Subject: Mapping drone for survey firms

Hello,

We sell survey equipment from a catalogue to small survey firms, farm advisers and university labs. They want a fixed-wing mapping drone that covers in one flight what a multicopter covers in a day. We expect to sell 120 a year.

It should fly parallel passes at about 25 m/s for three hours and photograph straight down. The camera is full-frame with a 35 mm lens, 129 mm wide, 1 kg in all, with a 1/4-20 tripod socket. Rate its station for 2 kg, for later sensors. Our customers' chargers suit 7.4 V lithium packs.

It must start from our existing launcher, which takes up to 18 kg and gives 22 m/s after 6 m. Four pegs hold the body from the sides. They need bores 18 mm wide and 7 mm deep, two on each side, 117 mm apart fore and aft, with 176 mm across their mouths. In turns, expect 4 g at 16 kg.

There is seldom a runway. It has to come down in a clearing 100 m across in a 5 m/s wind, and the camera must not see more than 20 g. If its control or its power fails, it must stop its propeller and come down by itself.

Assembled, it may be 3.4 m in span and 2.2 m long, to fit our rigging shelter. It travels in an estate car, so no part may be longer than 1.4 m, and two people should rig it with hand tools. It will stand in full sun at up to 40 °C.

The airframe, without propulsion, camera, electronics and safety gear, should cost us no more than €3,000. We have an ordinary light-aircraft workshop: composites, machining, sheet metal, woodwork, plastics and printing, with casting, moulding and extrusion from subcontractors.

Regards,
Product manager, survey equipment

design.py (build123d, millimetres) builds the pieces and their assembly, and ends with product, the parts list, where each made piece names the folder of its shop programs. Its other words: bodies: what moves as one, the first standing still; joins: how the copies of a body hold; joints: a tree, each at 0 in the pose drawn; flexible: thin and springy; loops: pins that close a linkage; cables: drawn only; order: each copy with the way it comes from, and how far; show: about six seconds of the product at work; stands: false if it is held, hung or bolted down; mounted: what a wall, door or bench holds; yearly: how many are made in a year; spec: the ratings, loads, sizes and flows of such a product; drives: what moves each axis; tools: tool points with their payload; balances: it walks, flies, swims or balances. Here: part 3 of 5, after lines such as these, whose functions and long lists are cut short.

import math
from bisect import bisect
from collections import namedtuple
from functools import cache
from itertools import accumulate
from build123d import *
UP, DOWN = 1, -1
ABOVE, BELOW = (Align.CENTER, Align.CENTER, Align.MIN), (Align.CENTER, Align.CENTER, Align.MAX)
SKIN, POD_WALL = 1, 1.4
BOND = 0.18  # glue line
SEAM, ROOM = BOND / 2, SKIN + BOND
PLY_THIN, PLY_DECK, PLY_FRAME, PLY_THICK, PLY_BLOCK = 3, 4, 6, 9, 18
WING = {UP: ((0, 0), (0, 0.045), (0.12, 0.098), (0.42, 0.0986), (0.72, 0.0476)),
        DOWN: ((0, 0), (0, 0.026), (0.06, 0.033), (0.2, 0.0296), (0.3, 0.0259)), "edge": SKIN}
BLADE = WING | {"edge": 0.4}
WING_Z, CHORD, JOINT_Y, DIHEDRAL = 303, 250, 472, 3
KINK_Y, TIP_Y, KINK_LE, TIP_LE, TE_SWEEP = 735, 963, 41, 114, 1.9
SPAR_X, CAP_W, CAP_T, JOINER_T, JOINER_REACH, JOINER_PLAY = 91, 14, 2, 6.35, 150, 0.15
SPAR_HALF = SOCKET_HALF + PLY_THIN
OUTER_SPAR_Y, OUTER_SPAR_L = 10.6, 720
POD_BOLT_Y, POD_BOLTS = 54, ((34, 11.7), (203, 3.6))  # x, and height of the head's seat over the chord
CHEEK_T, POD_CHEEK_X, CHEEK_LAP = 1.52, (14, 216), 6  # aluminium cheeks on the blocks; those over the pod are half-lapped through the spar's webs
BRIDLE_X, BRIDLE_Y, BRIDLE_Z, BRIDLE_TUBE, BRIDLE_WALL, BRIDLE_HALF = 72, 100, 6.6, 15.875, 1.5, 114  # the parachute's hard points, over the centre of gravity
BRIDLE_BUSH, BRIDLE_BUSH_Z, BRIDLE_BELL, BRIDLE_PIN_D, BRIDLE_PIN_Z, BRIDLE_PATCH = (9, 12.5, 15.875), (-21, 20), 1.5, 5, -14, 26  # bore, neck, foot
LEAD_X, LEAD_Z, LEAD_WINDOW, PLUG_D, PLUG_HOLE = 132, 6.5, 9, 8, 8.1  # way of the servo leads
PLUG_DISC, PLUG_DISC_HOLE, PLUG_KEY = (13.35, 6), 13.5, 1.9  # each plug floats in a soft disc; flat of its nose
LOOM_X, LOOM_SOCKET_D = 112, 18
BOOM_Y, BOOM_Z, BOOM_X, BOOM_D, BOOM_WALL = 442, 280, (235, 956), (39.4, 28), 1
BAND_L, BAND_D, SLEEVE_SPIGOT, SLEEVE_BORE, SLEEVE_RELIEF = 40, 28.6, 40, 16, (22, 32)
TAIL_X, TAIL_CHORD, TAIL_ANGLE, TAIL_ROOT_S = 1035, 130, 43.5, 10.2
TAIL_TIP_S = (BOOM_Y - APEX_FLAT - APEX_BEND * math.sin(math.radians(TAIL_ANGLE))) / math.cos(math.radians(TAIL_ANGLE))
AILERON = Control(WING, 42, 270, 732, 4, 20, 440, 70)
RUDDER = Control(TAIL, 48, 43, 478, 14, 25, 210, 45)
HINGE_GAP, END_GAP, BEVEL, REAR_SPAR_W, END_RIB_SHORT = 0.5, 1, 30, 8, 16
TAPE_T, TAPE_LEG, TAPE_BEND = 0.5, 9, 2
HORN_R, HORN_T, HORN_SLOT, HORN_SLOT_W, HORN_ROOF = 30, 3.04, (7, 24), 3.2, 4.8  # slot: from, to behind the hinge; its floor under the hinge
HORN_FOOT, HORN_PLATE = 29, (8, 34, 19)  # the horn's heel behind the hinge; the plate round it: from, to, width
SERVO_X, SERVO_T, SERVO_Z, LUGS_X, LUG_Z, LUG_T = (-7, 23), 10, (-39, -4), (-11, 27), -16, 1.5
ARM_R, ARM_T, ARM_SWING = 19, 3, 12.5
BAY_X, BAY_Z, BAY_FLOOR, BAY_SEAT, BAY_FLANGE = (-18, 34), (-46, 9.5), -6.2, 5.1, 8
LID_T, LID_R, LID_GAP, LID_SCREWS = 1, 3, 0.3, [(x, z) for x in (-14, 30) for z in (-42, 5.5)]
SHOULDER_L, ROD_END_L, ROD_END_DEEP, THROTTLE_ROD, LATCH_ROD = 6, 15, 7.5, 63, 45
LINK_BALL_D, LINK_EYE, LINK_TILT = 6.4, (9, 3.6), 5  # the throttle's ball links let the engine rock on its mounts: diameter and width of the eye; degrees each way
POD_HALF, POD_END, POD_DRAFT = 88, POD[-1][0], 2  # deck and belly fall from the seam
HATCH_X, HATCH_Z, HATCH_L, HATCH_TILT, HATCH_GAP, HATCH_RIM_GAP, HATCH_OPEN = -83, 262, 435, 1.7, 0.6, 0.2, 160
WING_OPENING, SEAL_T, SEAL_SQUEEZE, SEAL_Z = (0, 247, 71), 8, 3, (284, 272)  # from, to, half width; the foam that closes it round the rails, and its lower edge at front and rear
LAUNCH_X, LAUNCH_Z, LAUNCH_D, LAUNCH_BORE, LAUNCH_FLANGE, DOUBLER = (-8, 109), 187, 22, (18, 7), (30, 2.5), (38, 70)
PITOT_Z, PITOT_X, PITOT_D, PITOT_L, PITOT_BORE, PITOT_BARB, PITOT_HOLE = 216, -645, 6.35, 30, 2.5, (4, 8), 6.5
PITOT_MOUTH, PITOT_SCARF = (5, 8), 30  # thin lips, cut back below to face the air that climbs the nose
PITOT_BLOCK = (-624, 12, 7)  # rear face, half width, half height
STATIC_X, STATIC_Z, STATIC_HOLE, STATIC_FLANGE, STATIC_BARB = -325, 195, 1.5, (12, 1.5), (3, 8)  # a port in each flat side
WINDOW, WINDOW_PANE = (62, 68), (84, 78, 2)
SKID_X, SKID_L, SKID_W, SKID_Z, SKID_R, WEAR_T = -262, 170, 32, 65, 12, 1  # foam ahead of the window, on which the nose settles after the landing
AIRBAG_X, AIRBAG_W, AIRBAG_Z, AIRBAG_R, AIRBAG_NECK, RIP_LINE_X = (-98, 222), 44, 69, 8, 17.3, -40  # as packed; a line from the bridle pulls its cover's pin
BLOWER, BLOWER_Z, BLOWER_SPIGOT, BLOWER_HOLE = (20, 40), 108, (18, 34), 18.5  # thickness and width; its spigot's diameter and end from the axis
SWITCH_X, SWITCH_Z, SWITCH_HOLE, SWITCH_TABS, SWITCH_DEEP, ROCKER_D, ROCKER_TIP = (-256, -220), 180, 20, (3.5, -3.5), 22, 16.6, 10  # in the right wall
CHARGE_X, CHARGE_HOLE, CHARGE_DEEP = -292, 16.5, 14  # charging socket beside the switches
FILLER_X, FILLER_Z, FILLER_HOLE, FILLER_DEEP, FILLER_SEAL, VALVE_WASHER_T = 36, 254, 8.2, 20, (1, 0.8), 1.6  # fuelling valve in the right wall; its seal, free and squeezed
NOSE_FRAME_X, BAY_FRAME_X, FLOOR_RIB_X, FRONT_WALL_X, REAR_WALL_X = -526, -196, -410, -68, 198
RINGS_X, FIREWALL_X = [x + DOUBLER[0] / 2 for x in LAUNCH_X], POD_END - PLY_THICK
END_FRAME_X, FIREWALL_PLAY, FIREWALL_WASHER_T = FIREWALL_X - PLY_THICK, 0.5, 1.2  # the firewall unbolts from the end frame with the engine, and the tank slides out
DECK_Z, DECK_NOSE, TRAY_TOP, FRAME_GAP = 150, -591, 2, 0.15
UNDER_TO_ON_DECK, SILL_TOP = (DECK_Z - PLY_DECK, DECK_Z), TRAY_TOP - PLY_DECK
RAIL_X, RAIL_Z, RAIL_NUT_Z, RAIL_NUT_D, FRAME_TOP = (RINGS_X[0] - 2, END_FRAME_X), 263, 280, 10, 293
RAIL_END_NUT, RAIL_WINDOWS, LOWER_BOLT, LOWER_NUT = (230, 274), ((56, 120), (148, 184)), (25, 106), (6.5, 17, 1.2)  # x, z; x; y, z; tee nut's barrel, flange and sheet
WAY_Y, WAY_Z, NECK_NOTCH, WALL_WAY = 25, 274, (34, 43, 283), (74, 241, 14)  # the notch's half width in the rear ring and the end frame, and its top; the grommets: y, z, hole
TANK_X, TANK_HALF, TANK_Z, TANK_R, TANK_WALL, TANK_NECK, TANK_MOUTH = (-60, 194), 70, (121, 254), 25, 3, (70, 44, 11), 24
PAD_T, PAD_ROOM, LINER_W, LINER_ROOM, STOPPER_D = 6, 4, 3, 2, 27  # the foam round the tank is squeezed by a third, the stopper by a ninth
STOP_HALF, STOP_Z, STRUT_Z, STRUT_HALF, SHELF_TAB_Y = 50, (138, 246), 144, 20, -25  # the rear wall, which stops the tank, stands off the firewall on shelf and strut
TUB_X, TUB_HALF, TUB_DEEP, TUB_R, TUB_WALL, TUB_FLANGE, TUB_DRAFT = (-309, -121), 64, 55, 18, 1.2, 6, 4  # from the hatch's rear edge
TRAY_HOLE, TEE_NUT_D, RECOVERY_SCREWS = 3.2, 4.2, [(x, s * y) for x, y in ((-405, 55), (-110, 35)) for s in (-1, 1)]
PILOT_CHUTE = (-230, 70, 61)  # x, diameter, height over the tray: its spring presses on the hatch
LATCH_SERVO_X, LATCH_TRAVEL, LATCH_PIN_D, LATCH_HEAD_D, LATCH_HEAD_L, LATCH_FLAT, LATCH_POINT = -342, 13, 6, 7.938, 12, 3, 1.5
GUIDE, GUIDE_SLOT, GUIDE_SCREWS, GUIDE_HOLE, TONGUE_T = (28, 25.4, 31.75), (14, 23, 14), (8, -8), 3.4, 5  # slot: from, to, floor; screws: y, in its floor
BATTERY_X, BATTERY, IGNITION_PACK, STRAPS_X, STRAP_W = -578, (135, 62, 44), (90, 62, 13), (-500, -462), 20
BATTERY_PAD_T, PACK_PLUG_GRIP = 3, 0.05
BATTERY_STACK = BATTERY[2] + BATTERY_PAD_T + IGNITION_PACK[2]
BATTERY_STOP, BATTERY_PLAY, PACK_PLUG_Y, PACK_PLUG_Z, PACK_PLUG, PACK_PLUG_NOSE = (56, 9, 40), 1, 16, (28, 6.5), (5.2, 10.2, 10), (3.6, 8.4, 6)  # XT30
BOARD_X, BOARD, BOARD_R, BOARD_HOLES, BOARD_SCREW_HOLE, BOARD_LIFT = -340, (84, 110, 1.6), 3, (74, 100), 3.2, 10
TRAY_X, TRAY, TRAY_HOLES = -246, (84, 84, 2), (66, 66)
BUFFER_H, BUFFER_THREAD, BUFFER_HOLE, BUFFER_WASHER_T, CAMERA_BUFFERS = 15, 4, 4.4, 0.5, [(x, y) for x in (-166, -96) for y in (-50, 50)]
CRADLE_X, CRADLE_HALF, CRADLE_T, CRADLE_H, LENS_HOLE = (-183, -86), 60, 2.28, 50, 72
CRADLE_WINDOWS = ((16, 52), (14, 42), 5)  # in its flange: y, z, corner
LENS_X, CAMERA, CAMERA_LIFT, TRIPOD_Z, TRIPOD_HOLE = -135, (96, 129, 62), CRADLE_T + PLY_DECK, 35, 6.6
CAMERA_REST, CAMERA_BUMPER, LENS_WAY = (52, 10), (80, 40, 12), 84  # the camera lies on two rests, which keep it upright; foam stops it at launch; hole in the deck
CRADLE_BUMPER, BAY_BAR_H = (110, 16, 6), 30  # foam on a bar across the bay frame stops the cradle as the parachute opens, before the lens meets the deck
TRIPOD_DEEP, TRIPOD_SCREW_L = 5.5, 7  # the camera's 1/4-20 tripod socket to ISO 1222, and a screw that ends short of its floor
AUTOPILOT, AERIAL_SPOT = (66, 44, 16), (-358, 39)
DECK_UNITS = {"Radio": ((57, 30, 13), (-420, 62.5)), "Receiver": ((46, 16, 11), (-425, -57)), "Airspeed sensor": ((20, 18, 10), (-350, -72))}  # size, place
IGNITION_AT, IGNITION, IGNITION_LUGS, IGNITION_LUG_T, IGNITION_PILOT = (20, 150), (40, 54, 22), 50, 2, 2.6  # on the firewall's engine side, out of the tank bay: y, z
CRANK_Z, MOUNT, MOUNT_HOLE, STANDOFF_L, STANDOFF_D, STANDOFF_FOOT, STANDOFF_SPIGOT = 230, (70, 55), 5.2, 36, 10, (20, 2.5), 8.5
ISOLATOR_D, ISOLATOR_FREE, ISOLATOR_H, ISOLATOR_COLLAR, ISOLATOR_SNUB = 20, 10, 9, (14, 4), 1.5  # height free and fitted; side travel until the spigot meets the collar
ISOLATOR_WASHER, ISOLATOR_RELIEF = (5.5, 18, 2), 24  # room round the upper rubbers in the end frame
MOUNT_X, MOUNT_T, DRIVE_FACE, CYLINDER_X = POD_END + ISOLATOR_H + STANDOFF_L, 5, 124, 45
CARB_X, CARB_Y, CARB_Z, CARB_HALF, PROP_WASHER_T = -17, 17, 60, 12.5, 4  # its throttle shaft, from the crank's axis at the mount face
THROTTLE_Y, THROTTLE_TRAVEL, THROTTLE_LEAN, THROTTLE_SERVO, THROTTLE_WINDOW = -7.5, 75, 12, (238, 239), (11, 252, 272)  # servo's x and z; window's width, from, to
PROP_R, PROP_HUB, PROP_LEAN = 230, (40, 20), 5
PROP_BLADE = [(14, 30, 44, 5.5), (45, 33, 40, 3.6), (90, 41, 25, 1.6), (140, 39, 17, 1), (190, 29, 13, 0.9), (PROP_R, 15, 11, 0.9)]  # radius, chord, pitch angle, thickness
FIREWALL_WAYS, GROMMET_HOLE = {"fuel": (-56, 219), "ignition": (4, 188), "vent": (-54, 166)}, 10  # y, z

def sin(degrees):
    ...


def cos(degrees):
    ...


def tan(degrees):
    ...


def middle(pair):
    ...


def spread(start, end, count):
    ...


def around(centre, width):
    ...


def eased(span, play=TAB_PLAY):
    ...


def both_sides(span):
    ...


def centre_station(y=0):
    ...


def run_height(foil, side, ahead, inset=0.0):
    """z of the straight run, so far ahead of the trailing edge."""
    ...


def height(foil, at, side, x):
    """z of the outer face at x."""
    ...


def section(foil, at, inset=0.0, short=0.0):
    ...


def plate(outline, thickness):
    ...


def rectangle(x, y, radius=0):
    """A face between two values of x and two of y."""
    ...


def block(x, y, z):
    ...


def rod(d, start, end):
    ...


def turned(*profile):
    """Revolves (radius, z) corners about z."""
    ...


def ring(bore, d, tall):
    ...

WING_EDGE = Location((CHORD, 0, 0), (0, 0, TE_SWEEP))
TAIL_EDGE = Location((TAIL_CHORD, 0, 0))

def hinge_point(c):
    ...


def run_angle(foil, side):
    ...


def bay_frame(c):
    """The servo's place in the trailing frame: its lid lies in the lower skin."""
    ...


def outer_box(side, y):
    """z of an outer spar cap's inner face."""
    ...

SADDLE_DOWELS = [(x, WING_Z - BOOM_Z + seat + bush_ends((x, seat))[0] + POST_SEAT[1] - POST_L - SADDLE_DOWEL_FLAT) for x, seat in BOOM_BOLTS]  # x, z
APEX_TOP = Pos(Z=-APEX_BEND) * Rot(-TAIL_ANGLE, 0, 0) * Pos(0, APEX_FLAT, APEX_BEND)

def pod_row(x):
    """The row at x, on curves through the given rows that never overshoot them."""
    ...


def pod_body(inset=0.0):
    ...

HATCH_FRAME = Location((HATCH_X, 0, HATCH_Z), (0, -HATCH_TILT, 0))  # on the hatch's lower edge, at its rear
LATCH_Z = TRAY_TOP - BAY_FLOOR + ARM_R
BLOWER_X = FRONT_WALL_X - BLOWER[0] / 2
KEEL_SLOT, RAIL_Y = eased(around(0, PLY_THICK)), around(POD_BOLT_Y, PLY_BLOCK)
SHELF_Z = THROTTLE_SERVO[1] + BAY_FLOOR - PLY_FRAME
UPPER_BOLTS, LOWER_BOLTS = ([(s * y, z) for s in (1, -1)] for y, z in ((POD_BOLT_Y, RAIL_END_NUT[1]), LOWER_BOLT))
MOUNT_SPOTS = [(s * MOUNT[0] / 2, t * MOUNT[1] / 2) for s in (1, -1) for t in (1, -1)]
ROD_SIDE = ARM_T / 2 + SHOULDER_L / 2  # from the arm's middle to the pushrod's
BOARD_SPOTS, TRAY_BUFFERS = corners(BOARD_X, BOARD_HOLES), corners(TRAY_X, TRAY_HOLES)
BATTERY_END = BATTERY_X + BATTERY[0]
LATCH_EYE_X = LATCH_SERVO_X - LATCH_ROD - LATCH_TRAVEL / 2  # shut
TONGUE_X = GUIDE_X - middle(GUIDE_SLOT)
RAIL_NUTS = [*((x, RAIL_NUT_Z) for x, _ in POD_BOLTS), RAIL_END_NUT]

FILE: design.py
def tub_body(inset=0.0, above=0.0):
    """The drafted bowl, from its floor to above the tray."""
    ends = []
    for z in (inset - TUB_DEEP, above):
        back = inset - z * tan(TUB_DRAFT)
        ends.append(rectangle((TUB_X[0] + back, TUB_X[1] - back), (back - TUB_HALF, TUB_HALF - back), TUB_R - back).moved(Pos(Z=z)))
    with BuildPart() as bowl:
        loft(ends, ruled=True)
        fillet(bowl.edges().group_by(Axis.Z)[0], 10 - inset)
    return bowl.part


def make_parachute_tub():
    with BuildPart() as tub:
        add(tub_body())
        add(block(eased(TUB_X, TUB_FLANGE), eased((-TUB_HALF, TUB_HALF), TUB_FLANGE), (0, TUB_WALL)))
        add(tub_body(TUB_WALL, 5), mode=Mode.SUBTRACT)
        fillet(tub.faces().sort_by(Axis.Z)[-1].inner_wires()[0].edges(), TUB_WALL)
    return tub.part


def make_latch_guide():
    """Origin under its rear face; the tongue drops into the slot."""
    with BuildPart() as guide:
        add(block((-GUIDE[0], 0), (-GUIDE[1] / 2, GUIDE[1] / 2), (0, GUIDE[2])))
        add(block((-GUIDE_SLOT[1], -GUIDE_SLOT[0]), (-GUIDE[1], GUIDE[1]), (GUIDE_SLOT[2], GUIDE[2])), mode=Mode.SUBTRACT)
        add(rod(LATCH_PIN_D, (1, 0, LATCH_Z - TRAY_TOP), (-GUIDE[0], 0, LATCH_Z - TRAY_TOP)), mode=Mode.SUBTRACT)
        with Locations(*[(-middle(GUIDE_SLOT), y, GUIDE_SLOT[2]) for y in GUIDE_SCREWS]):
            Hole(GUIDE_HOLE / 2, GUIDE_SLOT[2])
    return guide.part


LATCH_PIN_L, LATCH_PLAY = GUIDE[0] - 1, 0.06


def make_latch_pin():
    """z toward its tip from the eye; the flat looks along +x."""
    r, head, half = (LATCH_PIN_D - LATCH_PLAY) / 2, LATCH_HEAD_D / 2, LATCH_HEAD_L / 2
    with BuildPart() as pin:
        add(turned((0, -half), (head, -half), (head, half), (r, half), (r, half + LATCH_PIN_L - LATCH_POINT), (r - LATCH_POINT, half + LATCH_PIN_L), (0, half + LATCH_PIN_L)))
        add(block((LATCH_FLAT, 10), (-5, 5), (-half, half)), mode=Mode.SUBTRACT)
        add(rod(3, (-10, 0, 0), (10, 0, 0)), mode=Mode.SUBTRACT)  # M3 for the shoulder screw
    return pin.part


def make_hatch_tongue():
    """In the hatch's frame: a pad under the hatch and an eye for the latch pin. It is bonded with the pin shut, which sets it."""
    with BuildPart() as tongue:
        with BuildSketch(Plane.YZ.offset(TONGUE_X - TONGUE_T / 2)):
            with Locations((0, LATCH_Z)):
                Circle(7.5)
                Rectangle(15, 40, align=(Align.CENTER, Align.MIN))
                Circle(LATCH_PIN_D / 2 + 0.2, mode=Mode.SUBTRACT)
        extrude(amount=TONGUE_T)
        add(block((TONGUE_X - TONGUE_T / 2, TONGUE_X + 20), (-18, 18), (LATCH_Z + 11, LATCH_Z + 22)))
        add(pod_body(POD_WALL + BOND).moved(HATCH_FRAME.inverse()), mode=Mode.INTERSECT)
    return tongue.part


def make_camera_cradle():
    with BuildPart() as cradle:
        with BuildSketch(Plane.XZ):
            x, t = CRADLE_X[0], CRADLE_T
            Polygon((x, 0), (CRADLE_X[1], 0), (CRADLE_X[1], t), (x + t, t), (x + t, CRADLE_H), (x, CRADLE_H), align=None)
        extrude(amount=CRADLE_HALF, both=True)
        for corner, radius in (((x + t, 0, t), t), ((x, 0, 0), 2 * t)):
            fillet(cradle.edges().filter_by(Axis.Y).sort_by_distance(corner)[0], radius)
        with Locations((LENS_X, 0, t)):
            Hole(LENS_HOLE / 2, t)
        with Locations(*[(a, b, t) for a, b in CAMERA_BUFFERS]):
            Hole(BUFFER_HOLE / 2, t)
        add(rod(TRIPOD_HOLE, (x, 0, TRIPOD_Z), (x + t, 0, TRIPOD_Z)), mode=Mode.SUBTRACT)  # for the 1/4-20 tripod screw
        with BuildSketch(Plane.YZ.offset(x)):
            add([rectangle(y, *CRADLE_WINDOWS[1:]) for y in both_sides(CRADLE_WINDOWS[0])])
        extrude(amount=t, mode=Mode.SUBTRACT)
    return cradle.part


def make_camera_rest():
    return plate(rectangle(*(around(0, size) for size in CAMERA_REST), 2), PLY_DECK)


def make_camera_bumper():
    return plate(rectangle(*(around(0, size) for size in CAMERA_BUMPER[:2]), 6), CAMERA_BUMPER[2])


def make_cradle_bumper():
    return plate(rectangle(*(around(0, size) for size in CRADLE_BUMPER[:2]), 2), CRADLE_BUMPER[2])


def drilled_plate(size, pitch, d, radius):
    with BuildPart() as part:
        with BuildSketch():
            RectangleRounded(*size[:2], radius)
            with GridLocations(*pitch, 2, 2):
                Circle(d / 2, mode=Mode.SUBTRACT)
        extrude(amount=size[2])
    return part.part


def make_avionics_tray():
    return drilled_plate(TRAY, TRAY_HOLES, BUFFER_HOLE, 8)


def make_power_board():
    return drilled_plate(BOARD, BOARD_HOLES, BOARD_SCREW_HOLE, BOARD_R)


def make_window_pane():
    return plate(rectangle((-WINDOW_PANE[0] / 2, WINDOW_PANE[0] / 2), (-WINDOW_PANE[1] / 2, WINDOW_PANE[1] / 2), 5), WINDOW_PANE[2])


def skid_outline():
    return rectangle(around(0, SKID_L), around(0, SKID_W), SKID_R)


def belly_line(x, width):
    """The belly over a pad's edges; the ridge between them sinks into the pad."""
    return Edge.make_spline([Vector(v, pod_row(v)[1] + width / 2 * tan(POD_DRAFT)) for v in spread(*eased(x, 10), 10)])


def belly_pad(x, width, low, radius):
    with BuildPart() as pad:
        with BuildSketch(Plane.XZ):
            with BuildLine():
                add(top := belly_line(x, width))
                Polyline(top @ 1, ((top @ 1).X, low), ((top @ 0).X, low), top @ 0)
            make_face()
        extrude(amount=width / 2, both=True)
        extrude(rectangle(x, around(0, width), radius), 100, dir=(0, 0, 1), mode=Mode.INTERSECT)
    return pad.part


def make_front_skid():
    return belly_pad(around(SKID_X, SKID_L), SKID_W, SKID_Z, SKID_R)


def make_wear_strip():
    return plate(skid_outline(), WEAR_T)


def make_pitot_tube():
    """Its long lip lies at -x."""
    r, bore, barb, step, (mouth, deep) = PITOT_D / 2, PITOT_BORE / 2, PITOT_BARB[0] / 2, PITOT_L - PITOT_BARB[1], PITOT_MOUTH
    with BuildPart() as tube:
        add(turned((mouth / 2, 0), (r, 0), (r, step), (barb, step), (barb, PITOT_L), (bore, PITOT_L), (bore, deep + (mouth / 2 - bore) / tan(59)), (mouth / 2, deep)))
        split(bisect_by=Plane((-mouth / 2, 0, 0), z_dir=(-sin(PITOT_SCARF), 0, cos(PITOT_SCARF))))
    return tube.part


def make_static_port():
    """Bonded inside the wall, behind its hole."""
    (flange, thick), (barb, long) = STATIC_FLANGE, STATIC_BARB
    return turned((STATIC_HOLE / 2, 0), (flange / 2, 0), (flange / 2, thick), (barb / 2, thick), (barb / 2, thick + long), (STATIC_HOLE / 2, thick + long))


def make_pitot_block():
    """Backs the nose where the pitot tube passes."""
    rear, half, tall = PITOT_BLOCK
    with BuildPart() as backing:
        add(block((PITOT_X - 5, rear), (-half, half), (PITOT_Z - tall, PITOT_Z + tall)))
        add(pod_body(POD_WALL + BOND), mode=Mode.INTERSECT)
        add(rod(PITOT_HOLE, (PITOT_X, 0, PITOT_Z), (rear, 0, PITOT_Z)), mode=Mode.SUBTRACT)
    return backing.part


STANDOFF_GRIP = 2 * ISOLATOR_H + PLY_THICK


def make_engine_standoff():
    """Its foot bears on the rear rubber; its spigot ends on the washer, and so sets the squeeze of both."""
    r, (foot, thick), bore, spigot = STANDOFF_D / 2, STANDOFF_FOOT, MOUNT_HOLE / 2, STANDOFF_SPIGOT / 2 - 0.05
    return turned((bore, -STANDOFF_GRIP), (spigot - 0.3, -STANDOFF_GRIP), (spigot, 0.3 - STANDOFF_GRIP), (spigot, 0), (foot / 2, 0), (foot / 2, thick), (r, thick),
                  (r, STANDOFF_L), (bore, STANDOFF_L))


# ---------------------------------------------------------------- bought units
# The engine: origin on the crank's axis at the mount face, x toward the propeller.

ROCKER_X, ROCKER_Z, FINS_Z, PUSHROD_Z, PUSHROD_SPOTS = (32, 84), (104, 137), (34, 90), (38, 100), [(80, 8), (80, -8)]

EXHAUST, PLUG_CAP = ((40, -24, 97), (40, -124, 93)), ((24, 0, 102), (10, 0, 118))
SIDE_SCREW, SENSOR_RING = (55, -30, 56), (98, 109, 16.5)  # on the cylinder; the Hall sensor's ring: from, to, radius
FUEL_INLET = (7, -12, 23)  # on the carburettor


def make_engine_crankcase():
    with BuildPart() as case:
        with BuildSketch(Plane.YZ):
            RectangleRounded(MOUNT[0] + 12, MOUNT[1] + 12, 6)
            with Locations(*MOUNT_SPOTS):
                Circle(MOUNT_HOLE / 2, mode=Mode.SUBTRACT)
        extrude(amount=MOUNT_T)
        add(turned((0, MOUNT_T), (28, MOUNT_T), (28, 68), (25, 72), (25, 86), (15, 92), (14, 110), (6.05, 110), (6.05, 92), (0, 92)).rotate(Axis.Y, 90))
        add(ring(20, 2 * SENSOR_RING[2], SENSOR_RING[1] - SENSOR_RING[0]).moved(Pos(X=SENSOR_RING[0]) * Rot(0, 90, 0)))
        add(block((CYLINDER_X - 24, CYLINDER_X + 24), (-24, 24), (0, FINS_Z[0])))
        add(block((CYLINDER_X + 24, 86), (-15, 15), (0, PUSHROD_Z[0])))  # cam housing
        with Locations((CYLINDER_X, 0, FINS_Z[0])):
            with GridLocations(39, 39, 2, 2):
                Cylinder(3.5, 4, align=ABOVE)  # heads of the cylinder's screws
    return case.part


def make_engine_cylinder():
    with BuildPart() as cylinder:
        add(rod(46, (CYLINDER_X, 0, FINS_Z[0]), (CYLINDER_X, 0, FINS_Z[1])))
        for z in range(FINS_Z[0] + 6, FINS_Z[1], 5):
            extrude(rectangle((CYLINDER_X - 29, CYLINDER_X + 29), (-30, 30), 18).moved(Pos(Z=z)), 2)
        extrude(rectangle((CYLINDER_X - 21, CYLINDER_X + 21), (-24, 24), 8).moved(Pos(Z=FINS_Z[1])), ROCKER_Z[0] - FINS_Z[1])
        add(block((CYLINDER_X, ROCKER_X[1]), (-13, 13), (PUSHROD_Z[1], ROCKER_Z[0])))  # rocker box
        add(rod(9, SIDE_SCREW, Vector(SIDE_SCREW) + Vector(0, 15, 0)))  # boss
    return cylinder.part


def make_engine_side_screw():
    """Its head alone."""
    with BuildPart() as head:
        add(turned((0, 0), (3.5, 0), (3.5, 2.4), (2.9, 3), (0, 3)))
        with BuildSketch(Plane.XY.offset(3)):
            RegularPolygon(1.5, 6, major_radius=False)
        extrude(amount=-2, mode=Mode.SUBTRACT)
    return head.part


def make_engine_rocker_cover():
    with BuildPart() as cover:
        add(block(ROCKER_X, (-14, 14), ROCKER_Z))
        chamfer(cover.edges().filter_by(Axis.Z), 2)
        add(block((ROCKER_X[0] - 1.5, ROCKER_X[1] + 1.5), (-15.5, 15.5), (ROCKER_Z[0], ROCKER_Z[0] + 10)))
        add(block((ROCKER_X[0], ROCKER_X[0] + 3), (-3, 3), (ROCKER_Z[1] - 13, ROCKER_Z[1] - 3)), mode=Mode.SUBTRACT)
        add(block(eased(ROCKER_X, 1), (-15, 15), around(ROCKER_Z[1] - 15, 1.6)))  # seam of its lid
        add(block((ROCKER_X[1], ROCKER_X[1] + 5), (-9, 9), (ROCKER_Z[0] + 4, ROCKER_Z[1] - 11)))  # lug
        with Locations(Location((ROCKER_X[1] + 5, 0, middle(ROCKER_Z) - 4), (0, 90, 0))):
            with GridLocations(10, 10, 2, 2):
                Cylinder(2.75, 3, align=ABOVE)  # heads of its screws
        with Locations((middle(ROCKER_X), 0, ROCKER_Z[1])):
            with GridLocations(14, 0, 3, 1):
                Box(3, 18, 1.2, mode=Mode.SUBTRACT)  # flutes
    return cover.part


def make_engine_pushrod_tube():
    return turned((0, PUSHROD_Z[0]), (3.5, PUSHROD_Z[0]), (3.5, PUSHROD_Z[1]), (0, PUSHROD_Z[1]))


def make_engine_exhaust():
    start, end = map(Vector, EXHAUST)
    with BuildPart() as pipe:
        add(rod(13, start - Vector(0, 5, 0), end))
        with BuildSketch(Plane(start, z_dir=(0, -1, 0))):
            RegularPolygon(9.5, 6)
        extrude(amount=16)
        add(rod(11, start - Vector(0, 5, 0), end + (end - start) * 0.01), mode=Mode.SUBTRACT)
    return pipe.part


def make_engine_intake():
    """Heat insulator behind the carburettor, and the elbow up to the head."""
    x, y, low, high = 8, 12, CARB_Z + 16, 96
    with BuildPart() as pipe:
        add(block((0, 15), (CARB_Y - 14, CARB_Y + 16), (CARB_Z - 16, low)))
        fillet(pipe.edges().filter_by(Axis.X), 4)
        with BuildLine():
            FilletPolyline((x, y, low), (x, y, high), (CYLINDER_X - 21, y, high), radius=9)
        with BuildSketch(Plane.XY.offset(low)):
            with Locations((x, y)):
                Circle(6.5)
        sweep()
    return pipe.part


def make_engine_plug_cap():
    (x, y, z), top = PLUG_CAP
    with BuildPart() as cap:
        add(rod(13, (x - 6, y, z + 8), top))
        add(rod(9, (x + 3, y, z + 2), (x - 6, y, z + 8)))
        add(block((0, ROCKER_X[0] + 10), (-20, 20), (0, ROCKER_Z[0])), mode=Mode.SUBTRACT)
        add(block((ROCKER_X[0] - 1.5, 60), (-20, 20), (0, 140)), mode=Mode.SUBTRACT)
    return cap.part


def make_engine_crankshaft():
    end = DRIVE_FACE + PROP_HUB[1] + 16
    return turned((0, 93), (6, 93), (6, DRIVE_FACE - 4), (4, DRIVE_FACE - 4), (4, end), (0, end))


def make_engine_drive_washer():
    return turned((6, 111), (14, 111), (17, 114), (17, DRIVE_FACE), (4, DRIVE_FACE), (4, DRIVE_FACE - 4), (6, DRIVE_FACE - 4))


def make_propeller_washer():
    return turned((4.1, 0), (15, 0), (15, 2), (9, PROP_WASHER_T), (4.1, PROP_WASHER_T))


def make_engine_carburettor():
    """About the middle of its throttle shaft."""
    with BuildPart() as body:
        add(block((-14, -CARB_X), (-CARB_HALF, CARB_HALF), (-14, 14)))
        chamfer(body.edges().filter_by(Axis.X), 2)
        add(block((-14, -11), (-CARB_HALF - 4, CARB_HALF + 4), (-10, 10)))  # flange
        add(block((-12, 13), (-11, 11), (14, 18)))  # pump cover
        add(rod(13, (-14, 0, 0), (-6, 0, 0)), mode=Mode.SUBTRACT)  # air inlet
        add(rod(20, (2, CARB_HALF, 0), (2, CARB_HALF + 3, 0)))  # diaphragm cover
        add(rod(5.1, (0, -CARB_HALF, 0), (0, 8, 0)), mode=Mode.SUBTRACT)
        for x in (-5, 5):  # mixture needles
            add(rod(4.5, (x, 6, 18), (x, 6, 27)))
        add(rod(6, (FUEL_INLET[0], -4, 18), (FUEL_INLET[0], -4, FUEL_INLET[2] + 3)))
        add(rod(4, (FUEL_INLET[0], -4, FUEL_INLET[2]), FUEL_INLET))
        add(rod(3, (-8, -CARB_HALF, 7), (-8, -CARB_HALF - 4, 7)))  # choke
        add(block((-10.5, -5.5), (-CARB_HALF - 5.2, -CARB_HALF - 4), (4.5, 20)))
    return body.part


def lever(shaft_d, shaft_end):
    """An arm along x on a shaft that points to -z, tapped M3 at its end."""
    with BuildPart() as arm:
        with BuildSketch(Plane.XY.offset(-ARM_T / 2)):
            with Locations((ARM_R / 2, 0)):
                SlotCenterToCenter(ARM_R, 7)
            Circle(4)
            with Locations((ARM_R, 0)):
                Circle(1.5, mode=Mode.SUBTRACT)
        extrude(amount=ARM_T)
        add(rod(shaft_d, (0, 0, 0), (0, 0, shaft_end)))
    return arm.part


def make_engine_throttle_lever():
    return lever(5, THROTTLE_Y - CARB_Y - 7.5)


def make_propeller():
    """Handed for pushing; z aft, blades along x."""
    with BuildPart() as propeller:
        Cylinder(PROP_HUB[0] / 2, PROP_HUB[1], align=ABOVE)
        blade = Solid.make_loft([section(BLADE, (0, -0.45 * chord, chord, thick)).moved(Location(Plane((r, 0, PROP_HUB[1] / 2), x_dir=(0, -cos(pitch), sin(pitch)), z_dir=(0, -sin(pitch), -cos(pitch)))))
                                 for r, chord, pitch, thick in PROP_BLADE])
        with PolarLocations(0, 2):
            add(blade & block((0, PROP_R + 1), (-40, 40), (0.2, PROP_HUB[1] + 10)))
        add(rod(PROP_HUB[0] - 4, (0, 0, PROP_HUB[1]), (0, 0, PROP_HUB[1] + 10)), mode=Mode.SUBTRACT)
        add(rod(8.1, (0, 0, -1), (0, 0, PROP_HUB[1])), mode=Mode.SUBTRACT)
    return propeller.part


def make_servo_case():
    with BuildPart() as case:
        add(block(SERVO_X, (-SERVO_T / 2, SERVO_T / 2), SERVO_Z))
        fillet(case.edges().filter_by(Axis.Z), 1)
        add(block((LUGS_X[0] - 3.2, LUGS_X[1] + 3.2), (-LUG_T / 2, LUG_T / 2), (LUG_Z - 4, LUG_Z + 4)))
        for x in LUGS_X:
            add(rod(2.4, (x, -2, LUG_Z), (x, 2, LUG_Z)), mode=Mode.SUBTRACT)
        add(rod(6.06, (0, 0, SERVO_Z[1]), (0, 0, SERVO_Z[1] - 6.2)), mode=Mode.SUBTRACT)
    return case.part


def make_servo_arm():
    return lever(6, SERVO_Z[1] - 6)


def make_rod_end():
    """The eye at the origin, the M3 shank along x."""
    with BuildPart() as end:
        Cylinder(4, SHOULDER_L - 0.2)
        add(rod(5.4, (0, 0, 0), (ROD_END_L, 0, 0)))
        add(rod(3, (ROD_END_DEEP - 1.5, 0, 0), (ROD_END_L, 0, 0)), mode=Mode.SUBTRACT)
        Hole(2.03)
    return end.part


def make_ball_link():
    """The ball's centre at the origin, the M3 shank along x; its neck is waisted, so that it tilts clear of the arm."""
    with BuildPart() as link:
        Cylinder(LINK_EYE[0] / 2, LINK_EYE[1])
        add(turned((0, 3), (1.7, 3), (2.7, 9), (2.7, ROD_END_L), (0, ROD_END_L)).rotate(Axis.Y, 90))
        add(rod(3, (ROD_END_DEEP - 1, 0, 0), (ROD_END_L, 0, 0)), mode=Mode.SUBTRACT)
        Sphere(LINK_BALL_D / 2 + 0.03, mode=Mode.SUBTRACT)
    return link.part


def make_link_ball():
    """A collar at each pole takes the screw's clamp."""
    with BuildPart() as ball:
        Sphere(LINK_BALL_D / 2)
        Cylinder(2.25, SHOULDER_L)
        Hole(1.55)
    return ball.part


def pushrod(between_eyes):
    length = between_eyes - 2 * ROD_END_DEEP
    return turned((0, 0), (1.5, 0), (1.5, -length), (0, -length))


def make_aileron_rod():
    return pushrod(AILERON.rod)


def make_short_rod():
    return pushrod(RUDDER.rod)


def make_throttle_rod():
    return pushrod(THROTTLE_ROD)


def screw(d, length, head, socket):
    """head: (radius, z) corners from its rim up to its top."""
    with BuildPart() as part:
        add(turned((0, -length), (0.38 * d, -length), (d / 2, 0.12 * d - length), (d / 2, 0), *head, (0, head[-1][1])))
        with BuildSketch(Plane.XY.offset(head[-1][1])):
            RegularPolygon(socket[0] / 2, 6, major_radius=False)
        extrude(amount=-socket[1], mode=Mode.SUBTRACT)
    return part.part


def cap_screw(d, length):
    r, key = {3: (2.75, 2.5), 4: (3.5, 3), 5: (4.25, 4)}[d]
    return screw(d, length, [(r, 0), (r, 0.9 * d), (0.9 * r, d)], (key, 0.55 * d))


def button_screw(d, length):
    r, k = 0.95 * d, 0.55 * d
    return screw(d, length, [(r, 0), (r, 0.15 * k), (0.9 * r, 0.42 * k), (0.7 * r, 0.75 * k), (0.45 * r, k)], ({3: 2, 4: 2.5}[d], 0.6 * k))


def tapping_screw(d, length):
    r, k = 0.95 * d, 0.83 * d
    with BuildPart() as part:
        add(turned((0, -length), (0.1 * d, -length), (d / 2, 0.8 * d - length), (d / 2, 0), (r, 0), (r, 0.58 * k), (0.66 * r, k), (0, k)))
        with Locations((0, 0, k)):
            Box(d, 0.22 * d, k, mode=Mode.SUBTRACT)
            Box(0.22 * d, d, k, mode=Mode.SUBTRACT)
    return part.part


def make_shoulder_screw():
    return screw(3, 4, [(2, 0), (2, SHOULDER_L), (3.5, SHOULDER_L), (3.5, SHOULDER_L + 3)], (2, 1.5))


def nut(d, flats, tall, collar=0.0):
    with BuildPart() as part:
        with BuildSketch():
            RegularPolygon(flats / 2, 6, major_radius=False)
        extrude(amount=tall)
        Cylinder(0.47 * flats, tall + collar, align=ABOVE)
        add(rod(d, (0, 0, 0), (0, 0, tall + collar)), mode=Mode.SUBTRACT)
    return part.part


def make_barrel_nut():
    with BuildPart() as barrel:
        Cylinder(RAIL_NUT_D / 2, PLY_BLOCK, rotation=(90, 0, 0))
        Hole(2.5)
        with Locations((0, PLY_BLOCK / 2, 0)):
            Box(1.5, 3, RAIL_NUT_D, mode=Mode.SUBTRACT)  # slot
    return barrel.part


def make_isolator():
    """At its free height; the firewall's face at z = 0."""
    r, bore, (collar, deep) = ISOLATOR_D / 2, STANDOFF_SPIGOT / 2, ISOLATOR_COLLAR
    return turned((bore + ISOLATOR_SNUB, -deep), (collar / 2, -deep), (collar / 2, 0), (r, 0), (r, ISOLATOR_FREE), (bore, ISOLATOR_FREE), (bore, ISOLATOR_FREE - 3), (bore + ISOLATOR_SNUB, 0))


def buffer(body):
    """A soft body between a stud and a tapped cap."""
    with BuildPart() as mount:
        add(body)
        add([rod(4, (0, 0, -10), (0, 0, 0)), *(rod(12, (0, 0, z), (0, 0, z + 1)) for z in (0, BUFFER_H - 1))])
        add(rod(4, (0, 0, BUFFER_H - BUFFER_THREAD), (0, 0, BUFFER_H)), mode=Mode.SUBTRACT)
    return mount.part


def make_buffer():
    return buffer(rod(11, (0, 0, 0), (0, 0, BUFFER_H)))


def make_tray_buffer():
    return buffer(Solid.make_sphere(BUFFER_H / 2).moved(Pos(Z=BUFFER_H / 2)))


def make_board_standoff():
    return nut(3, 5.5, BOARD_LIFT)


def make_servo_socket():
    """Its mouth at z = 0."""
    with BuildPart() as socket:
        add(turned((0, -6), (PLUG_D / 2, -6), (PLUG_D / 2, 0), (2.55, 0), (2.55, -4.5), (0, -4.5)))
        add(block((PLUG_KEY + 0.05, 3), (-2, 2), (-4.5, 0)))
    return socket.part


def make_servo_plug():
    with BuildPart() as plug:
        add(turned((0, -4), (2, -4), (2.5, -3.5), (2.5, 0), (PLUG_D / 2, 0), (PLUG_D / 2, 8), (0, 8)))
        add(block((PLUG_KEY, 3), (-2, 2), (-4, 0)), mode=Mode.SUBTRACT)
    return plug.part


def make_bridle_pin():
    """Its head bears at z = 0; two sprung balls stand out past the bush."""
    r, grip = BRIDLE_PIN_D / 2, BRIDLE_BUSH[2]
    with BuildPart() as pin:
        add(turned((0, -grip - 5), (r - 0.7, -grip - 5), (r, -grip - 4), (r, 0), (5, 0), (5, 8), (2, 8), (2, 10), (0, 10)))
        with Locations(*[(0, s * (r - 0.5), -grip - 1) for s in (1, -1)]):
            Sphere(1)
    return pin.part


def make_loom_socket():
    return turned((0, -10), (LOOM_SOCKET_D / 2, -10), (LOOM_SOCKET_D / 2, 0), (12, 0), (12, 1.5), (7, 1.5), (7, 5), (0, 5))


def make_loom_plug():
    return turned((0, -26), (7, -26), (11, -18), (11, -3), (LOOM_SOCKET_D / 2, -3), (LOOM_SOCKET_D / 2, -10), (0, -10))


STOPPER_TUBES = {"feed": (6, -4), "filler": (-7, 0), "vent": (4, 6)}


def make_tank_stopper():
    with BuildPart() as stopper:
        add(turned((0, -9), (TANK_MOUTH / 2 - 0.5, -9), (STOPPER_D / 2, -5), (STOPPER_D / 2, 0), (16, 0), (16, 3), (0, 3)))
        for x, y in STOPPER_TUBES.values():
            add(rod(4, (x, y, -16), (x, y, 9)))
            add(rod(3, (x, y, -16), (x, y, 9)), mode=Mode.SUBTRACT)
    return stopper.part


def grommet(hole, bore, panel):
    """Pushed in from behind, until its barb springs out ahead of the panel."""
    r, back = hole / 2, -panel
    return turned((bore / 2, back - 2), (r - 0.5, back - 2), (r + 0.7, back), (r, back), (r, 0), (r + 2, 0), (r + 2, 2), (bore / 2, 2))


def make_grommet():
    return grommet(GROMMET_HOLE, 5.5, PLY_THICK)


def make_wall_grommet():
    return grommet(WALL_WAY[2], 9, PLY_DECK)


def tee_nut(d, barrel, flange, sheet, tall):
    return turned((d / 2, -sheet), (flange / 2, -sheet), (flange / 2, 0), (barrel / 2, 0), (barrel / 2, tall), (d / 2, tall))


def make_tee_nut():
    return tee_nut(3, TEE_NUT_D, 11, 1, PLY_DECK)


def make_firewall_nut():
    return tee_nut(5, *LOWER_NUT, 6.8)


def make_charging_socket():
    """The wall's outer face at z = 0."""
    return turned((0, -CHARGE_DEEP), (6, -CHARGE_DEEP), (6, -9), (8, -9), (8, 0), (10, 0), (10, 1.5), (9, 3), (0, 3))


def make_fuelling_valve():
    """The wall's outer face at z = 0; the pump's probe opens it."""
    return turned((0, -FILLER_DEEP), (2, -FILLER_DEEP), (2, -12), (4, -12), (4, 0), (6.5, 0), (6, 1), (2, 1), (2, -4), (0, -4))


def make_fuel_pickup():
    return turned((0, 0), (6, 0), (6, 16), (2, 18), (2, 24), (0, 24))


def case(size, radius):
    """A unit in a plain case, standing on z = 0."""
    with BuildPart() as unit:
        Box(*size, align=ABOVE)
        fillet(unit.edges().filter_by(Axis.Z), radius)
    return unit.part


def make_battery_strap():
    """A loop round the packs and through the tray's slots, bonded under the tray."""
    half, top = BATTERY[1] / 2, BATTERY_STACK
    with BuildPart() as strap:
        Box(STRAP_W, 2 * half + 2, top + PLY_DECK + 2)
        Box(STRAP_W, 2 * half, top + PLY_DECK, mode=Mode.SUBTRACT)
    return strap.part


def make_aerial():
    return turned((0, 0), (22, 0), (22, 8), (17, 14), (0, 14))


def make_camera():
    """Lens axis on z, looking down; its base, with the 1/4-20 socket, looks forward."""
    base = CRADLE_X[0] + CRADLE_T - LENS_X
    with BuildPart() as camera:
        add(block((base, base + CAMERA[0]), (-CAMERA[1] / 2, CAMERA[1] / 2), (0, CAMERA[2])))
        fillet(camera.edges().filter_by(Axis.X), 8)
        add(turned((0, -58), (26, -58), (28, -62), (33, -62), (33, -8), (30, -8), (30, 0), (0, 0)))
        add(rod(6.35, (base, 0, TRIPOD_Z - CAMERA_LIFT), (base + TRIPOD_DEEP, 0, TRIPOD_Z - CAMERA_LIFT)), mode=Mode.SUBTRACT)
    return camera.part


def make_camera_screw():
    return screw(6.35, TRIPOD_SCREW_L, [(8, 0), (8, 5)], (4, 3))


def make_parachute():
    with BuildPart() as pack:
        add(block((TUB_X[0] + 5, TUB_X[1] - 5), (5 - TUB_HALF, TUB_HALF - 5), (TUB_WALL - TUB_DEEP, 38)))
        fillet(pack.edges(), 16)
        x, d, top = PILOT_CHUTE
        add(rod(d, (x, 0, 0), (x, 0, top)))
        fillet(pack.edges().group_by(Axis.Z)[-1], 8)
    return pack.part


def make_airbag():
    """Folded under its cover, with its elastic neck stretched over the blower's spigot. Its base stays on the belly; the bag laces to it, and is repacked or changed."""
    with BuildPart() as pack:
        add(belly_pad(AIRBAG_X, AIRBAG_W, AIRBAG_Z, AIRBAG_W / 2 - 2))
        fillet(pack.edges().group_by(Axis.Z)[0], AIRBAG_R)
        add(rod(AIRBAG_NECK, (BLOWER_X, 0, BLOWER_Z - BLOWER_SPIGOT[1] - 1), (BLOWER_X, 0, BLOWER_Z)), mode=Mode.SUBTRACT)
    return pack.part


def make_blower():
    """It draws along x from the camera's bay, and blows down through a flap that shuts as the bag lands."""
    (thick, wide), (spigot, end) = BLOWER, BLOWER_SPIGOT
    with BuildPart() as blower:
        Box(thick, wide, wide)
        fillet(blower.edges().filter_by(Axis.X), 9)
        add(rod(spigot, (0, 0, 0), (0, 0, -end)))
        add([rod(0.7 * wide, (-thick / 2, 0, 0), (thick / 2 - 3, 0, 0)), rod(spigot - 3, (-1, 0, 0), (-1, 0, -wide / 2)), rod(spigot - 3, (0, 0, -wide / 2), (0, 0, -end))], mode=Mode.SUBTRACT)
        add(rod(0.4 * wide, (2 - thick / 2, 0, 0), (thick / 2 - 3, 0, 0)))
    return blower.part


def make_switch():
    """The wall's outer face at z = 0; two sprung wings grip behind it."""
    r, grip = SWITCH_HOLE / 2 - 0.15, POD_WALL + BOND
    with BuildPart() as switch:
        add(turned((0, -14), (r, -14), (r, 0), (11.5, 0), (11.5, 1), (10.5, 2), (0, 2)))
        with BuildSketch(Plane.XZ):
            for s in (1, -1):
                Polygon(*[(s * x, z) for x, z in ((r - 1, -grip), (r - 1, -13), (r - 0.2, -13), (r + 0.9, -2.9), (r + 0.5, -grip))][::s], align=None)
        extrude(amount=2.5, both=True)
        Sphere(ROCKER_D / 2 + 0.2, mode=Mode.SUBTRACT)
        with Locations(*[(0, y, -14) for y in SWITCH_TABS]):
            Box(4.8, 0.8, SWITCH_DEEP - 14, align=BELOW)
    return switch.part


def make_switch_rocker():
    """Switched off."""
    with BuildPart() as rocker:
        Sphere(ROCKER_D / 2)
        with Locations(Rot(ROCKER_TIP, 0, 0) * Pos(Z=-ROCKER_D / 4)):
            Box(ROCKER_D, ROCKER_D, ROCKER_D, align=BELOW, mode=Mode.SUBTRACT)
        for side, align in ((1, Align.MIN), (-1, Align.MAX)):
            with Locations(Rot(ROCKER_TIP, 0, 0) * Location((0, 0, 1.8), (side * ROCKER_TIP, 0, 0))):
                Box(2 * ROCKER_D, ROCKER_D, ROCKER_D, align=(Align.CENTER, align, Align.MIN), mode=Mode.SUBTRACT)
    return rocker.part


def battery(size, socket_z):
    """Its socket is in its rear face."""
    with BuildPart() as pack:
        add(case(size, 4))
        with Locations(Location((size[0] / 2, PACK_PLUG_Y, socket_z), (0, 90, 0))):
            Box(PACK_PLUG_NOSE[0] - PACK_PLUG_GRIP, PACK_PLUG_NOSE[1] - PACK_PLUG_GRIP, PACK_PLUG_NOSE[2], align=BELOW, mode=Mode.SUBTRACT)
    return pack.part


def make_main_battery():
    return battery(BATTERY, PACK_PLUG_Z[0])


def make_ignition_battery():
    return battery(IGNITION_PACK, PACK_PLUG_Z[1])


def make_pack_plug():
    with BuildPart() as plug:
        Box(*PACK_PLUG, align=ABOVE)
        Box(*PACK_PLUG_NOSE, align=BELOW)
    return plug.part


def make_ignition_module():
    with BuildPart() as module:
        add(case(IGNITION, 3))
        with BuildSketch():
            SlotCenterToCenter(IGNITION_LUGS, 10)
            with GridLocations(IGNITION_LUGS, 0, 2, 1):
                Circle(1.9, mode=Mode.SUBTRACT)
        extrude(amount=IGNITION_LUG_T)
    return module.part


def make_autopilot():
    return case(AUTOPILOT, 6)


def make_radio():
    return case(DECK_UNITS["Radio"][0], 2)


def make_receiver():
    return case(DECK_UNITS["Receiver"][0], 2)


def make_airspeed_sensor():
    return case(DECK_UNITS["Airspeed sensor"][0], 2)


# ---------------------------------------------------------------- where the copies lie
# AT lists the places of each piece's copies. Of a pair, the right copy comes first.

def other_side(place):
    """The mirror image of a place, for a piece that is symmetric about its own XZ plane or mirrored in it."""
    flip, plane = lambda v: Vector(v.X, -v.Y, v.Z), Plane(place)
    return Location(Plane(flip(plane.origin), x_dir=flip(plane.x_dir), z_dir=flip(plane.z_dir)))


def turned_over(thickness=0):
    return Location((0, 0, thickness), (180, 0, 0))


def pair(place, twin=Location()):
    """A place and its mirror image; twin turns the piece onto its own mirror image."""
    return [place, other_side(place * twin)][::1 if place.position.Y > 0 else -1]


def pairs(places, twin=Location()):
    """All the right copies, then all the left ones."""
    return [pair(place, twin)[side] for side in (0, 1) for place in places]


def upright(y):
    """For a rib whose outboard face lies at y."""
    return Location(Plane.XZ.offset(-y))


def across(x):
    """For a frame or web whose front face lies at x."""
    return Location(Plane.YZ.offset(x))


def along_y(x, y, z):
    return Location(Plane((x, y, z), x_dir=(1, 0, 0), z_dir=(0, 1, 0)))


def spot(place, *point):
    return (place * Pos(*point)).position


def way(place, *direction):
    return spot(place, *direction) - place.position


AFT, FORWARD, HANGING = Rot(0, 90, 0), Rot(0, -90, 0), turned_over()
CENTRE = Pos(Z=WING_Z)
PANEL = Location((0, JOINT_Y + SEAM, WING_Z), (DIHEDRAL, 0, 0))
BOOM = Pos(0, BOOM_Y, BOOM_Z)
TAIL_PANEL = Location((TAIL_X, -BOOM_Y, BOOM_Z), (TAIL_ANGLE, 0, 0))
SLEEVE = TAIL_PANEL * Pos(X=BOOM_X[1] - TAIL_X) * AFT
APEX = TAIL_PANEL * Pos(Y=TAIL_TIP_S) * APEX_TOP
ENGINE = Pos(MOUNT_X, 0, CRANK_Z)
CRANK = ENGINE * Rot(PROP_LEAN, 0, 0) * AFT
UNDER_SILL, ON_TRAY = HATCH_FRAME * Pos(Z=SILL_TOP - PLY_FRAME), HATCH_FRAME * Pos(Z=TRAY_TOP)
ON_DECK, UNDER_DECK, ON_BUFFERS, ON_BATTERY_TRAY = (Pos(Z=DECK_Z + z) for z in (0, -PLY_DECK, BUFFER_H, PLY_DECK))
CARBURETTOR = ENGINE * Pos(CARB_X, CARB_Y, CARB_Z)
THROTTLE_LEVER = CARBURETTOR * Location(Plane((0, THROTTLE_Y - CARB_Y, 0), x_dir=(sin(THROTTLE_LEAN), 0, -cos(THROTTLE_LEAN)), z_dir=(0, -1, 0)))
LATCH_PIN = HATCH_FRAME * Location(Plane((LATCH_EYE_X, 0, LATCH_Z), x_dir=(0, 1, 0), z_dir=(-1, 0, 0)))
HATCH_HINGE = Location(Plane((HATCH_X - HATCH_GAP, 0, pod_row(HATCH_X)[2] + BOND / 2), x_dir=(0, cos(POD_DRAFT), sin(POD_DRAFT)), z_dir=(0, -sin(POD_DRAFT), cos(POD_DRAFT))))
LOOM_SOCKET = CENTRE * Location((LOOM_X, 0, run_height(WING, DOWN, CHORD - LOOM_X, ROOM)), (0, -run_angle(WING, DOWN), 0))
SOCKET_SEATS = [along_y(x, POD_HALF - POD_WALL - BOND / 2 - PLY_FRAME, LAUNCH_Z) for x in LAUNCH_X]
BULKHEAD_SPOTS = [Pos(0, y, CRANK_Z + z) for y, z in MOUNT_SPOTS]
MOUNT_SEATS = [p * Pos(X=FIREWALL_X - ISOLATOR_H) * FORWARD for p in BULKHEAD_SPOTS]
DOWEL_SEATS = [BOOM * Pos(x, 0, z) for x, z in SADDLE_DOWELS]
PLY_OVER = turned_over(PLY_THIN)
TAIL_SOCKET = SLEEVE * Pos(Z=SLEEVE_RELIEF[1] - SLEEVE_SPIGOT)
FILLER, CHARGER = along_y(FILLER_X, POD_HALF + SEAM, FILLER_Z), along_y(CHARGE_X, POD_HALF + SEAM, SWITCH_Z)
INSIDE_WALL = Pos(Z=-POD_WALL - BOND) * HANGING
STATIC_PORTS = pair(along_y(STATIC_X, POD_HALF + SEAM, STATIC_Z) * INSIDE_WALL)
MODULE = Pos(POD_END, *IGNITION_AT) * AFT
FIREWALL_SEATS = [Pos(POD_END, *p) * AFT for p in UPPER_BOLTS + LOWER_BOLTS]
BRIDLE_FEET = pair(CENTRE * Pos(BRIDLE_X, BRIDLE_Y))
CHEEK_OVER = turned_over(CHEEK_T)

Linkage = namedtuple("Linkage", "servo arm rod ends screws")


def linkage(servo, eye, length, eye_seat=ARM_T / 2):
    """Arm, pushrod and shoulder screws of a servo whose rod reaches the eye."""
    eye = spot(servo.inverse(), *eye)
    reach = math.hypot(eye.X, eye.Y)
    toward, spread = math.atan2(eye.Y, eye.X), math.acos((ARM_R ** 2 + reach ** 2 - length ** 2) / (2 * ARM_R * reach))
    angle = min((math.degrees(toward + s * spread) for s in (1, -1)), key=lambda a: abs(a - 90))
    x, y = ARM_R * cos(angle), ARM_R * sin(angle)
    link = servo * Location((x, y, ROD_SIDE), (0, 0, math.degrees(math.atan2(eye.Y - y, eye.X - x))))
    return Linkage(servo, servo * Rot(0, 0, angle), link * Pos(X=ROD_END_DEEP) * FORWARD, [link, link * Location((length, 0, 0), (0, 0, 180))],
                   [servo * Pos(x, y, ARM_T / 2), servo * Pos(eye.X, eye.Y, eye_seat)])


def mirrored(link):
    return Linkage(*([other_side(p) for p in part] if isinstance(part, list) else other_side(part) for part in link))


Hinged = namedtuple("Hinged", "surface tape horn horn_plate bay link closing_ribs")


def hinged(c, edge, droop):
    """The places of all that belongs to a control surface, from its trailing frame."""
    hinge = edge * Pos(hinge_point(c) + Vector(0, c.start, 0))
    surface, bay = hinge * Rot(0, droop, 0), edge * bay_frame(c)
    horn = surface * along_y(0, c.horn - c.start - HORN_T / 2, 0)
    under = run_height(c.foil, DOWN, c.chord - HORN_PLATE[0]) - hinge_point(c).Z
    horn_plate = surface * Location((HORN_PLATE[0], c.horn - c.start, under), (0, -run_angle(c.foil, DOWN), 0)) * Pos(Z=-PLY_THIN)
    tape = hinge * Location((0, (c.end - c.start) / 2, 0), (0, run_angle(c.foil, UP), 0))
    if droop < 0:
        tape *= Pos(X=TAPE_T * tan(droop / 2)) * turned_over(TAPE_T)
    return Hinged(surface, tape, horn, horn_plate, bay, linkage(bay, spot(horn, 0, HORN_R, 0), c.rod, HORN_T / 2),
                  [edge * upright(y) for y in (c.start - END_GAP, c.end + END_GAP + PLY_THIN)])


def lying_servo(place):
    """A servo on its side in a cradle, its arm up."""
    return place * Location(Plane((0, 0, 0), x_dir=(-1, 0, 0), z_dir=(0, 1, 0)))


def spar_webs(wing, thickness):
    return [wing * across(x) for x in (SPAR_X - SPAR_HALF, SPAR_X + SPAR_HALF - thickness)]


def outer_cap(side):
    slope = math.degrees(math.atan2(outer_box(side, KINK_Y) - outer_box(side, 0), KINK_Y))
    return PANEL * Location((SPAR_X, OUTER_SPAR_Y, outer_box(side, OUTER_SPAR_Y)), (slope, 0, 0)) * Pos(Z=side * CAP_T / 2)


AIL, AIL_TWIN = (hinged(AILERON, PANEL * WING_EDGE, s * AILERON.droop) for s in (-1, 1))
RUD, RUD_TWIN = (hinged(RUDDER, TAIL_PANEL * TAIL_EDGE, s * RUDDER.droop) for s in (1, -1))
LINKS = {"right aileron": AIL.link, "left aileron": mirrored(AIL_TWIN.link), "right ruddervator": mirrored(RUD_TWIN.link), "left ruddervator": RUD.link,
         "throttle": linkage(lying_servo(Pos(THROTTLE_SERVO[0], THROTTLE_Y, THROTTLE_SERVO[1])), spot(THROTTLE_LEVER, ARM_R, 0, 0), THROTTLE_ROD),
         "latch": linkage(lying_servo(ON_TRAY * Pos(LATCH_SERVO_X, LATCH_FLAT - ARM_T / 2, -BAY_FLOOR)), LATCH_PIN.position, LATCH_ROD)}

EYE_LINKS = [name for name in LINKS if name != "throttle"]
LUG_SEATS = [along_y(x, LUG_T / 2, LUG_Z) for x in LUGS_X]
LID, LID_SEATS = along_y(0, BAY_SEAT, 0), [along_y(x, BAY_SEAT + LID_T, z) for x, z in LID_SCREWS]
WING_PLUG = CENTRE * along_y(LEAD_X, JOINT_Y + SEAM, LEAD_Z)
BOOM_PLUG = CENTRE * Pos(LEAD_X, BOOM_Y, run_height(WING, DOWN, CHORD - LEAD_X)) * HANGING
CAMERA_PLACE = ON_BUFFERS * Pos(LENS_X, 0, CAMERA_LIFT)
BOARD_PLACE = ON_DECK * Pos(BOARD_X, 0, BOARD_LIFT)
SWITCHES = [along_y(x, POD_HALF + SEAM, SWITCH_Z) for x in SWITCH_X]
ON_MAIN_PACK = ON_BATTERY_TRAY * Pos(BATTERY_END - IGNITION_PACK[0] / 2, 0, BATTERY[2])
PACK_PLUGS = [ON_BATTERY_TRAY * Pos(BATTERY_END, PACK_PLUG_Y, z) * AFT for z in (PACK_PLUG_Z[0], BATTERY[2] + BATTERY_PAD_T + PACK_PLUG_Z[1])]
BUFFER_TOPS = [ON_BUFFERS * Pos(*p, t) for spots, t in ((TRAY_BUFFERS, TRAY[2]), (CAMERA_BUFFERS, CRADLE_T)) for p in spots]


def on_wing(x, y):
    """Lying on the centre wing's upper skin."""
    front, level, rear = (height(WING, centre_station(), UP, v) for v in (x - 1, x, x + 1))
    return CENTRE * Location((x, y, level), (0, -math.degrees(math.atan2(rear - front, 2)), 0))


def handed(name, place, twin=Location()):
    return {f"{side} {name}": [at] for side, at in zip(("Right", "Left"), pair(place, twin))}


AT = {
    # pod
    "Right pod shell": [Location()], "Left pod shell": [Location()], "Hatch": [HATCH_FRAME], "Hatch tongue": [HATCH_FRAME], "Hatch tape": [HATCH_HINGE],
    "Nose frame": [across(NOSE_FRAME_X)], "Bay frame": [across(BAY_FRAME_X)], "Front floor rib": [across(FLOOR_RIB_X)], "Rear floor rib": [across(BAY_FRAME_X)],
    "Front wall": [across(FRONT_WALL_X)], "Front ring": [across(RINGS_X[0])], "Ring frame": [across(RINGS_X[1])], "End frame": [across(END_FRAME_X)],
    **{name: [upright(PLY_THICK / 2)] for name in ("Front keel", "Rear keel", "Nose ridge", "Deck ridge")},
    "Deck": [UNDER_DECK], "Sill": [UNDER_SILL], "Wing rail": pair(upright(RAIL_Y[1]), turned_over(PLY_BLOCK)),
    "Side seal": pair(upright(RAIL_Y[1] + SEAL_T), turned_over(SEAL_T)), "Front seal": [across(WING_OPENING[0])], "Rear seal": [across(RAIL_X[1] - SEAL_T)],
    "Barrel nut": pairs([Pos(x, POD_BOLT_Y, z) * turn for (x, z), turn in zip(RAIL_NUTS, (Location(), Location(), AFT))]),
    "Launch doubler": pairs(SOCKET_SEATS), "Launch socket": pairs(SOCKET_SEATS),
    "Wall grommet": pair(Pos(FRONT_WALL_X + PLY_DECK, *WALL_WAY[:2]) * AFT), "Static port": STATIC_PORTS,
    "Window pane": [Pos(LENS_X, 0, pod_row(LENS_X)[1] + POD_WALL + BOND / 2 + WINDOW_PANE[1] / 2 * tan(POD_DRAFT))],
    "Front skid": [Location()], "Wear strip": [Pos(SKID_X, 0, SKID_Z - WEAR_T)], "Airbag": [Location()], "Blower": [Pos(BLOWER_X, 0, BLOWER_Z)],
    "Pitot tube": [Pos(PITOT_X, 0, PITOT_Z) * AFT], "Pitot block": [Location()],
    # fuel
    "Fuel tank": [Location()], "Tank pad": [across(x) * Pos(Y=middle(TANK_Z)) for x in (TANK_X[0] - PAD_ROOM, TANK_X[1] + PAD_ROOM - PAD_T)],
    "Tank liner": [across(x) for x in RINGS_X], "Fuelling valve": [FILLER * Pos(Z=FILLER_SEAL[1])], "Valve seal": [FILLER],
    "Valve washer": [FILLER * INSIDE_WALL], "Valve nut": [FILLER * INSIDE_WALL * Pos(Z=VALVE_WASHER_T)],
    "Tank stopper": [Pos(TANK_NECK[0], 0, TANK_Z[1] + TANK_NECK[2])], "Fuel pickup": [Pos(TANK_NECK[0], 0, TANK_Z[0] + TANK_WALL + BOND)],
    # engine
    "Firewall": [across(FIREWALL_X)], "Rear wall": [across(REAR_WALL_X)], "Throttle shelf": [Pos(Z=SHELF_Z)], "Tank strut": [Pos(Z=STRUT_Z)],
    "Firewall washer": FIREWALL_SEATS, "Firewall nut": [Pos(END_FRAME_X, *p) * AFT for p in LOWER_BOLTS],
    **{f"{level} firewall screw": [p * Pos(Z=FIREWALL_WASHER_T) for p in seats] for level, seats in (("Upper", FIREWALL_SEATS[:2]), ("Lower", FIREWALL_SEATS[2:]))},
    "Isolator": [p * face for face in (Pos(X=POD_END) * AFT, Pos(X=FIREWALL_X) * FORWARD) for p in BULKHEAD_SPOTS], "Isolator washer": MOUNT_SEATS,
    "Isolator nut": [p * Pos(Z=ISOLATOR_WASHER[2]) for p in MOUNT_SEATS], "Engine standoff": [p * Pos(X=POD_END + ISOLATOR_H) * AFT for p in BULKHEAD_SPOTS],
    "Grommet": [Pos(POD_END, *p) * AFT for p in FIREWALL_WAYS.values()],
    "Engine screw": [p * Pos(X=MOUNT_X + MOUNT_T) * AFT for p in BULKHEAD_SPOTS],
    **{f"Engine {part}": [ENGINE] for part in ("crankcase", "cylinder", "rocker cover", "exhaust", "intake", "plug cap")}, "Engine carburettor": [CARBURETTOR],
    "Engine pushrod tube": [ENGINE * Pos(x, y) for x, y in PUSHROD_SPOTS], "Engine throttle lever": [THROTTLE_LEVER], "Engine side screw": [ENGINE * along_y(*SIDE_SCREW) * HANGING],
    "Engine crankshaft": [CRANK], "Engine drive washer": [CRANK], "Propeller": [CRANK * Pos(Z=DRIVE_FACE)],
    "Propeller washer": [CRANK * Pos(Z=DRIVE_FACE + PROP_HUB[1])], "Propeller nut": [CRANK * Pos(Z=DRIVE_FACE + PROP_HUB[1] + PROP_WASHER_T)],
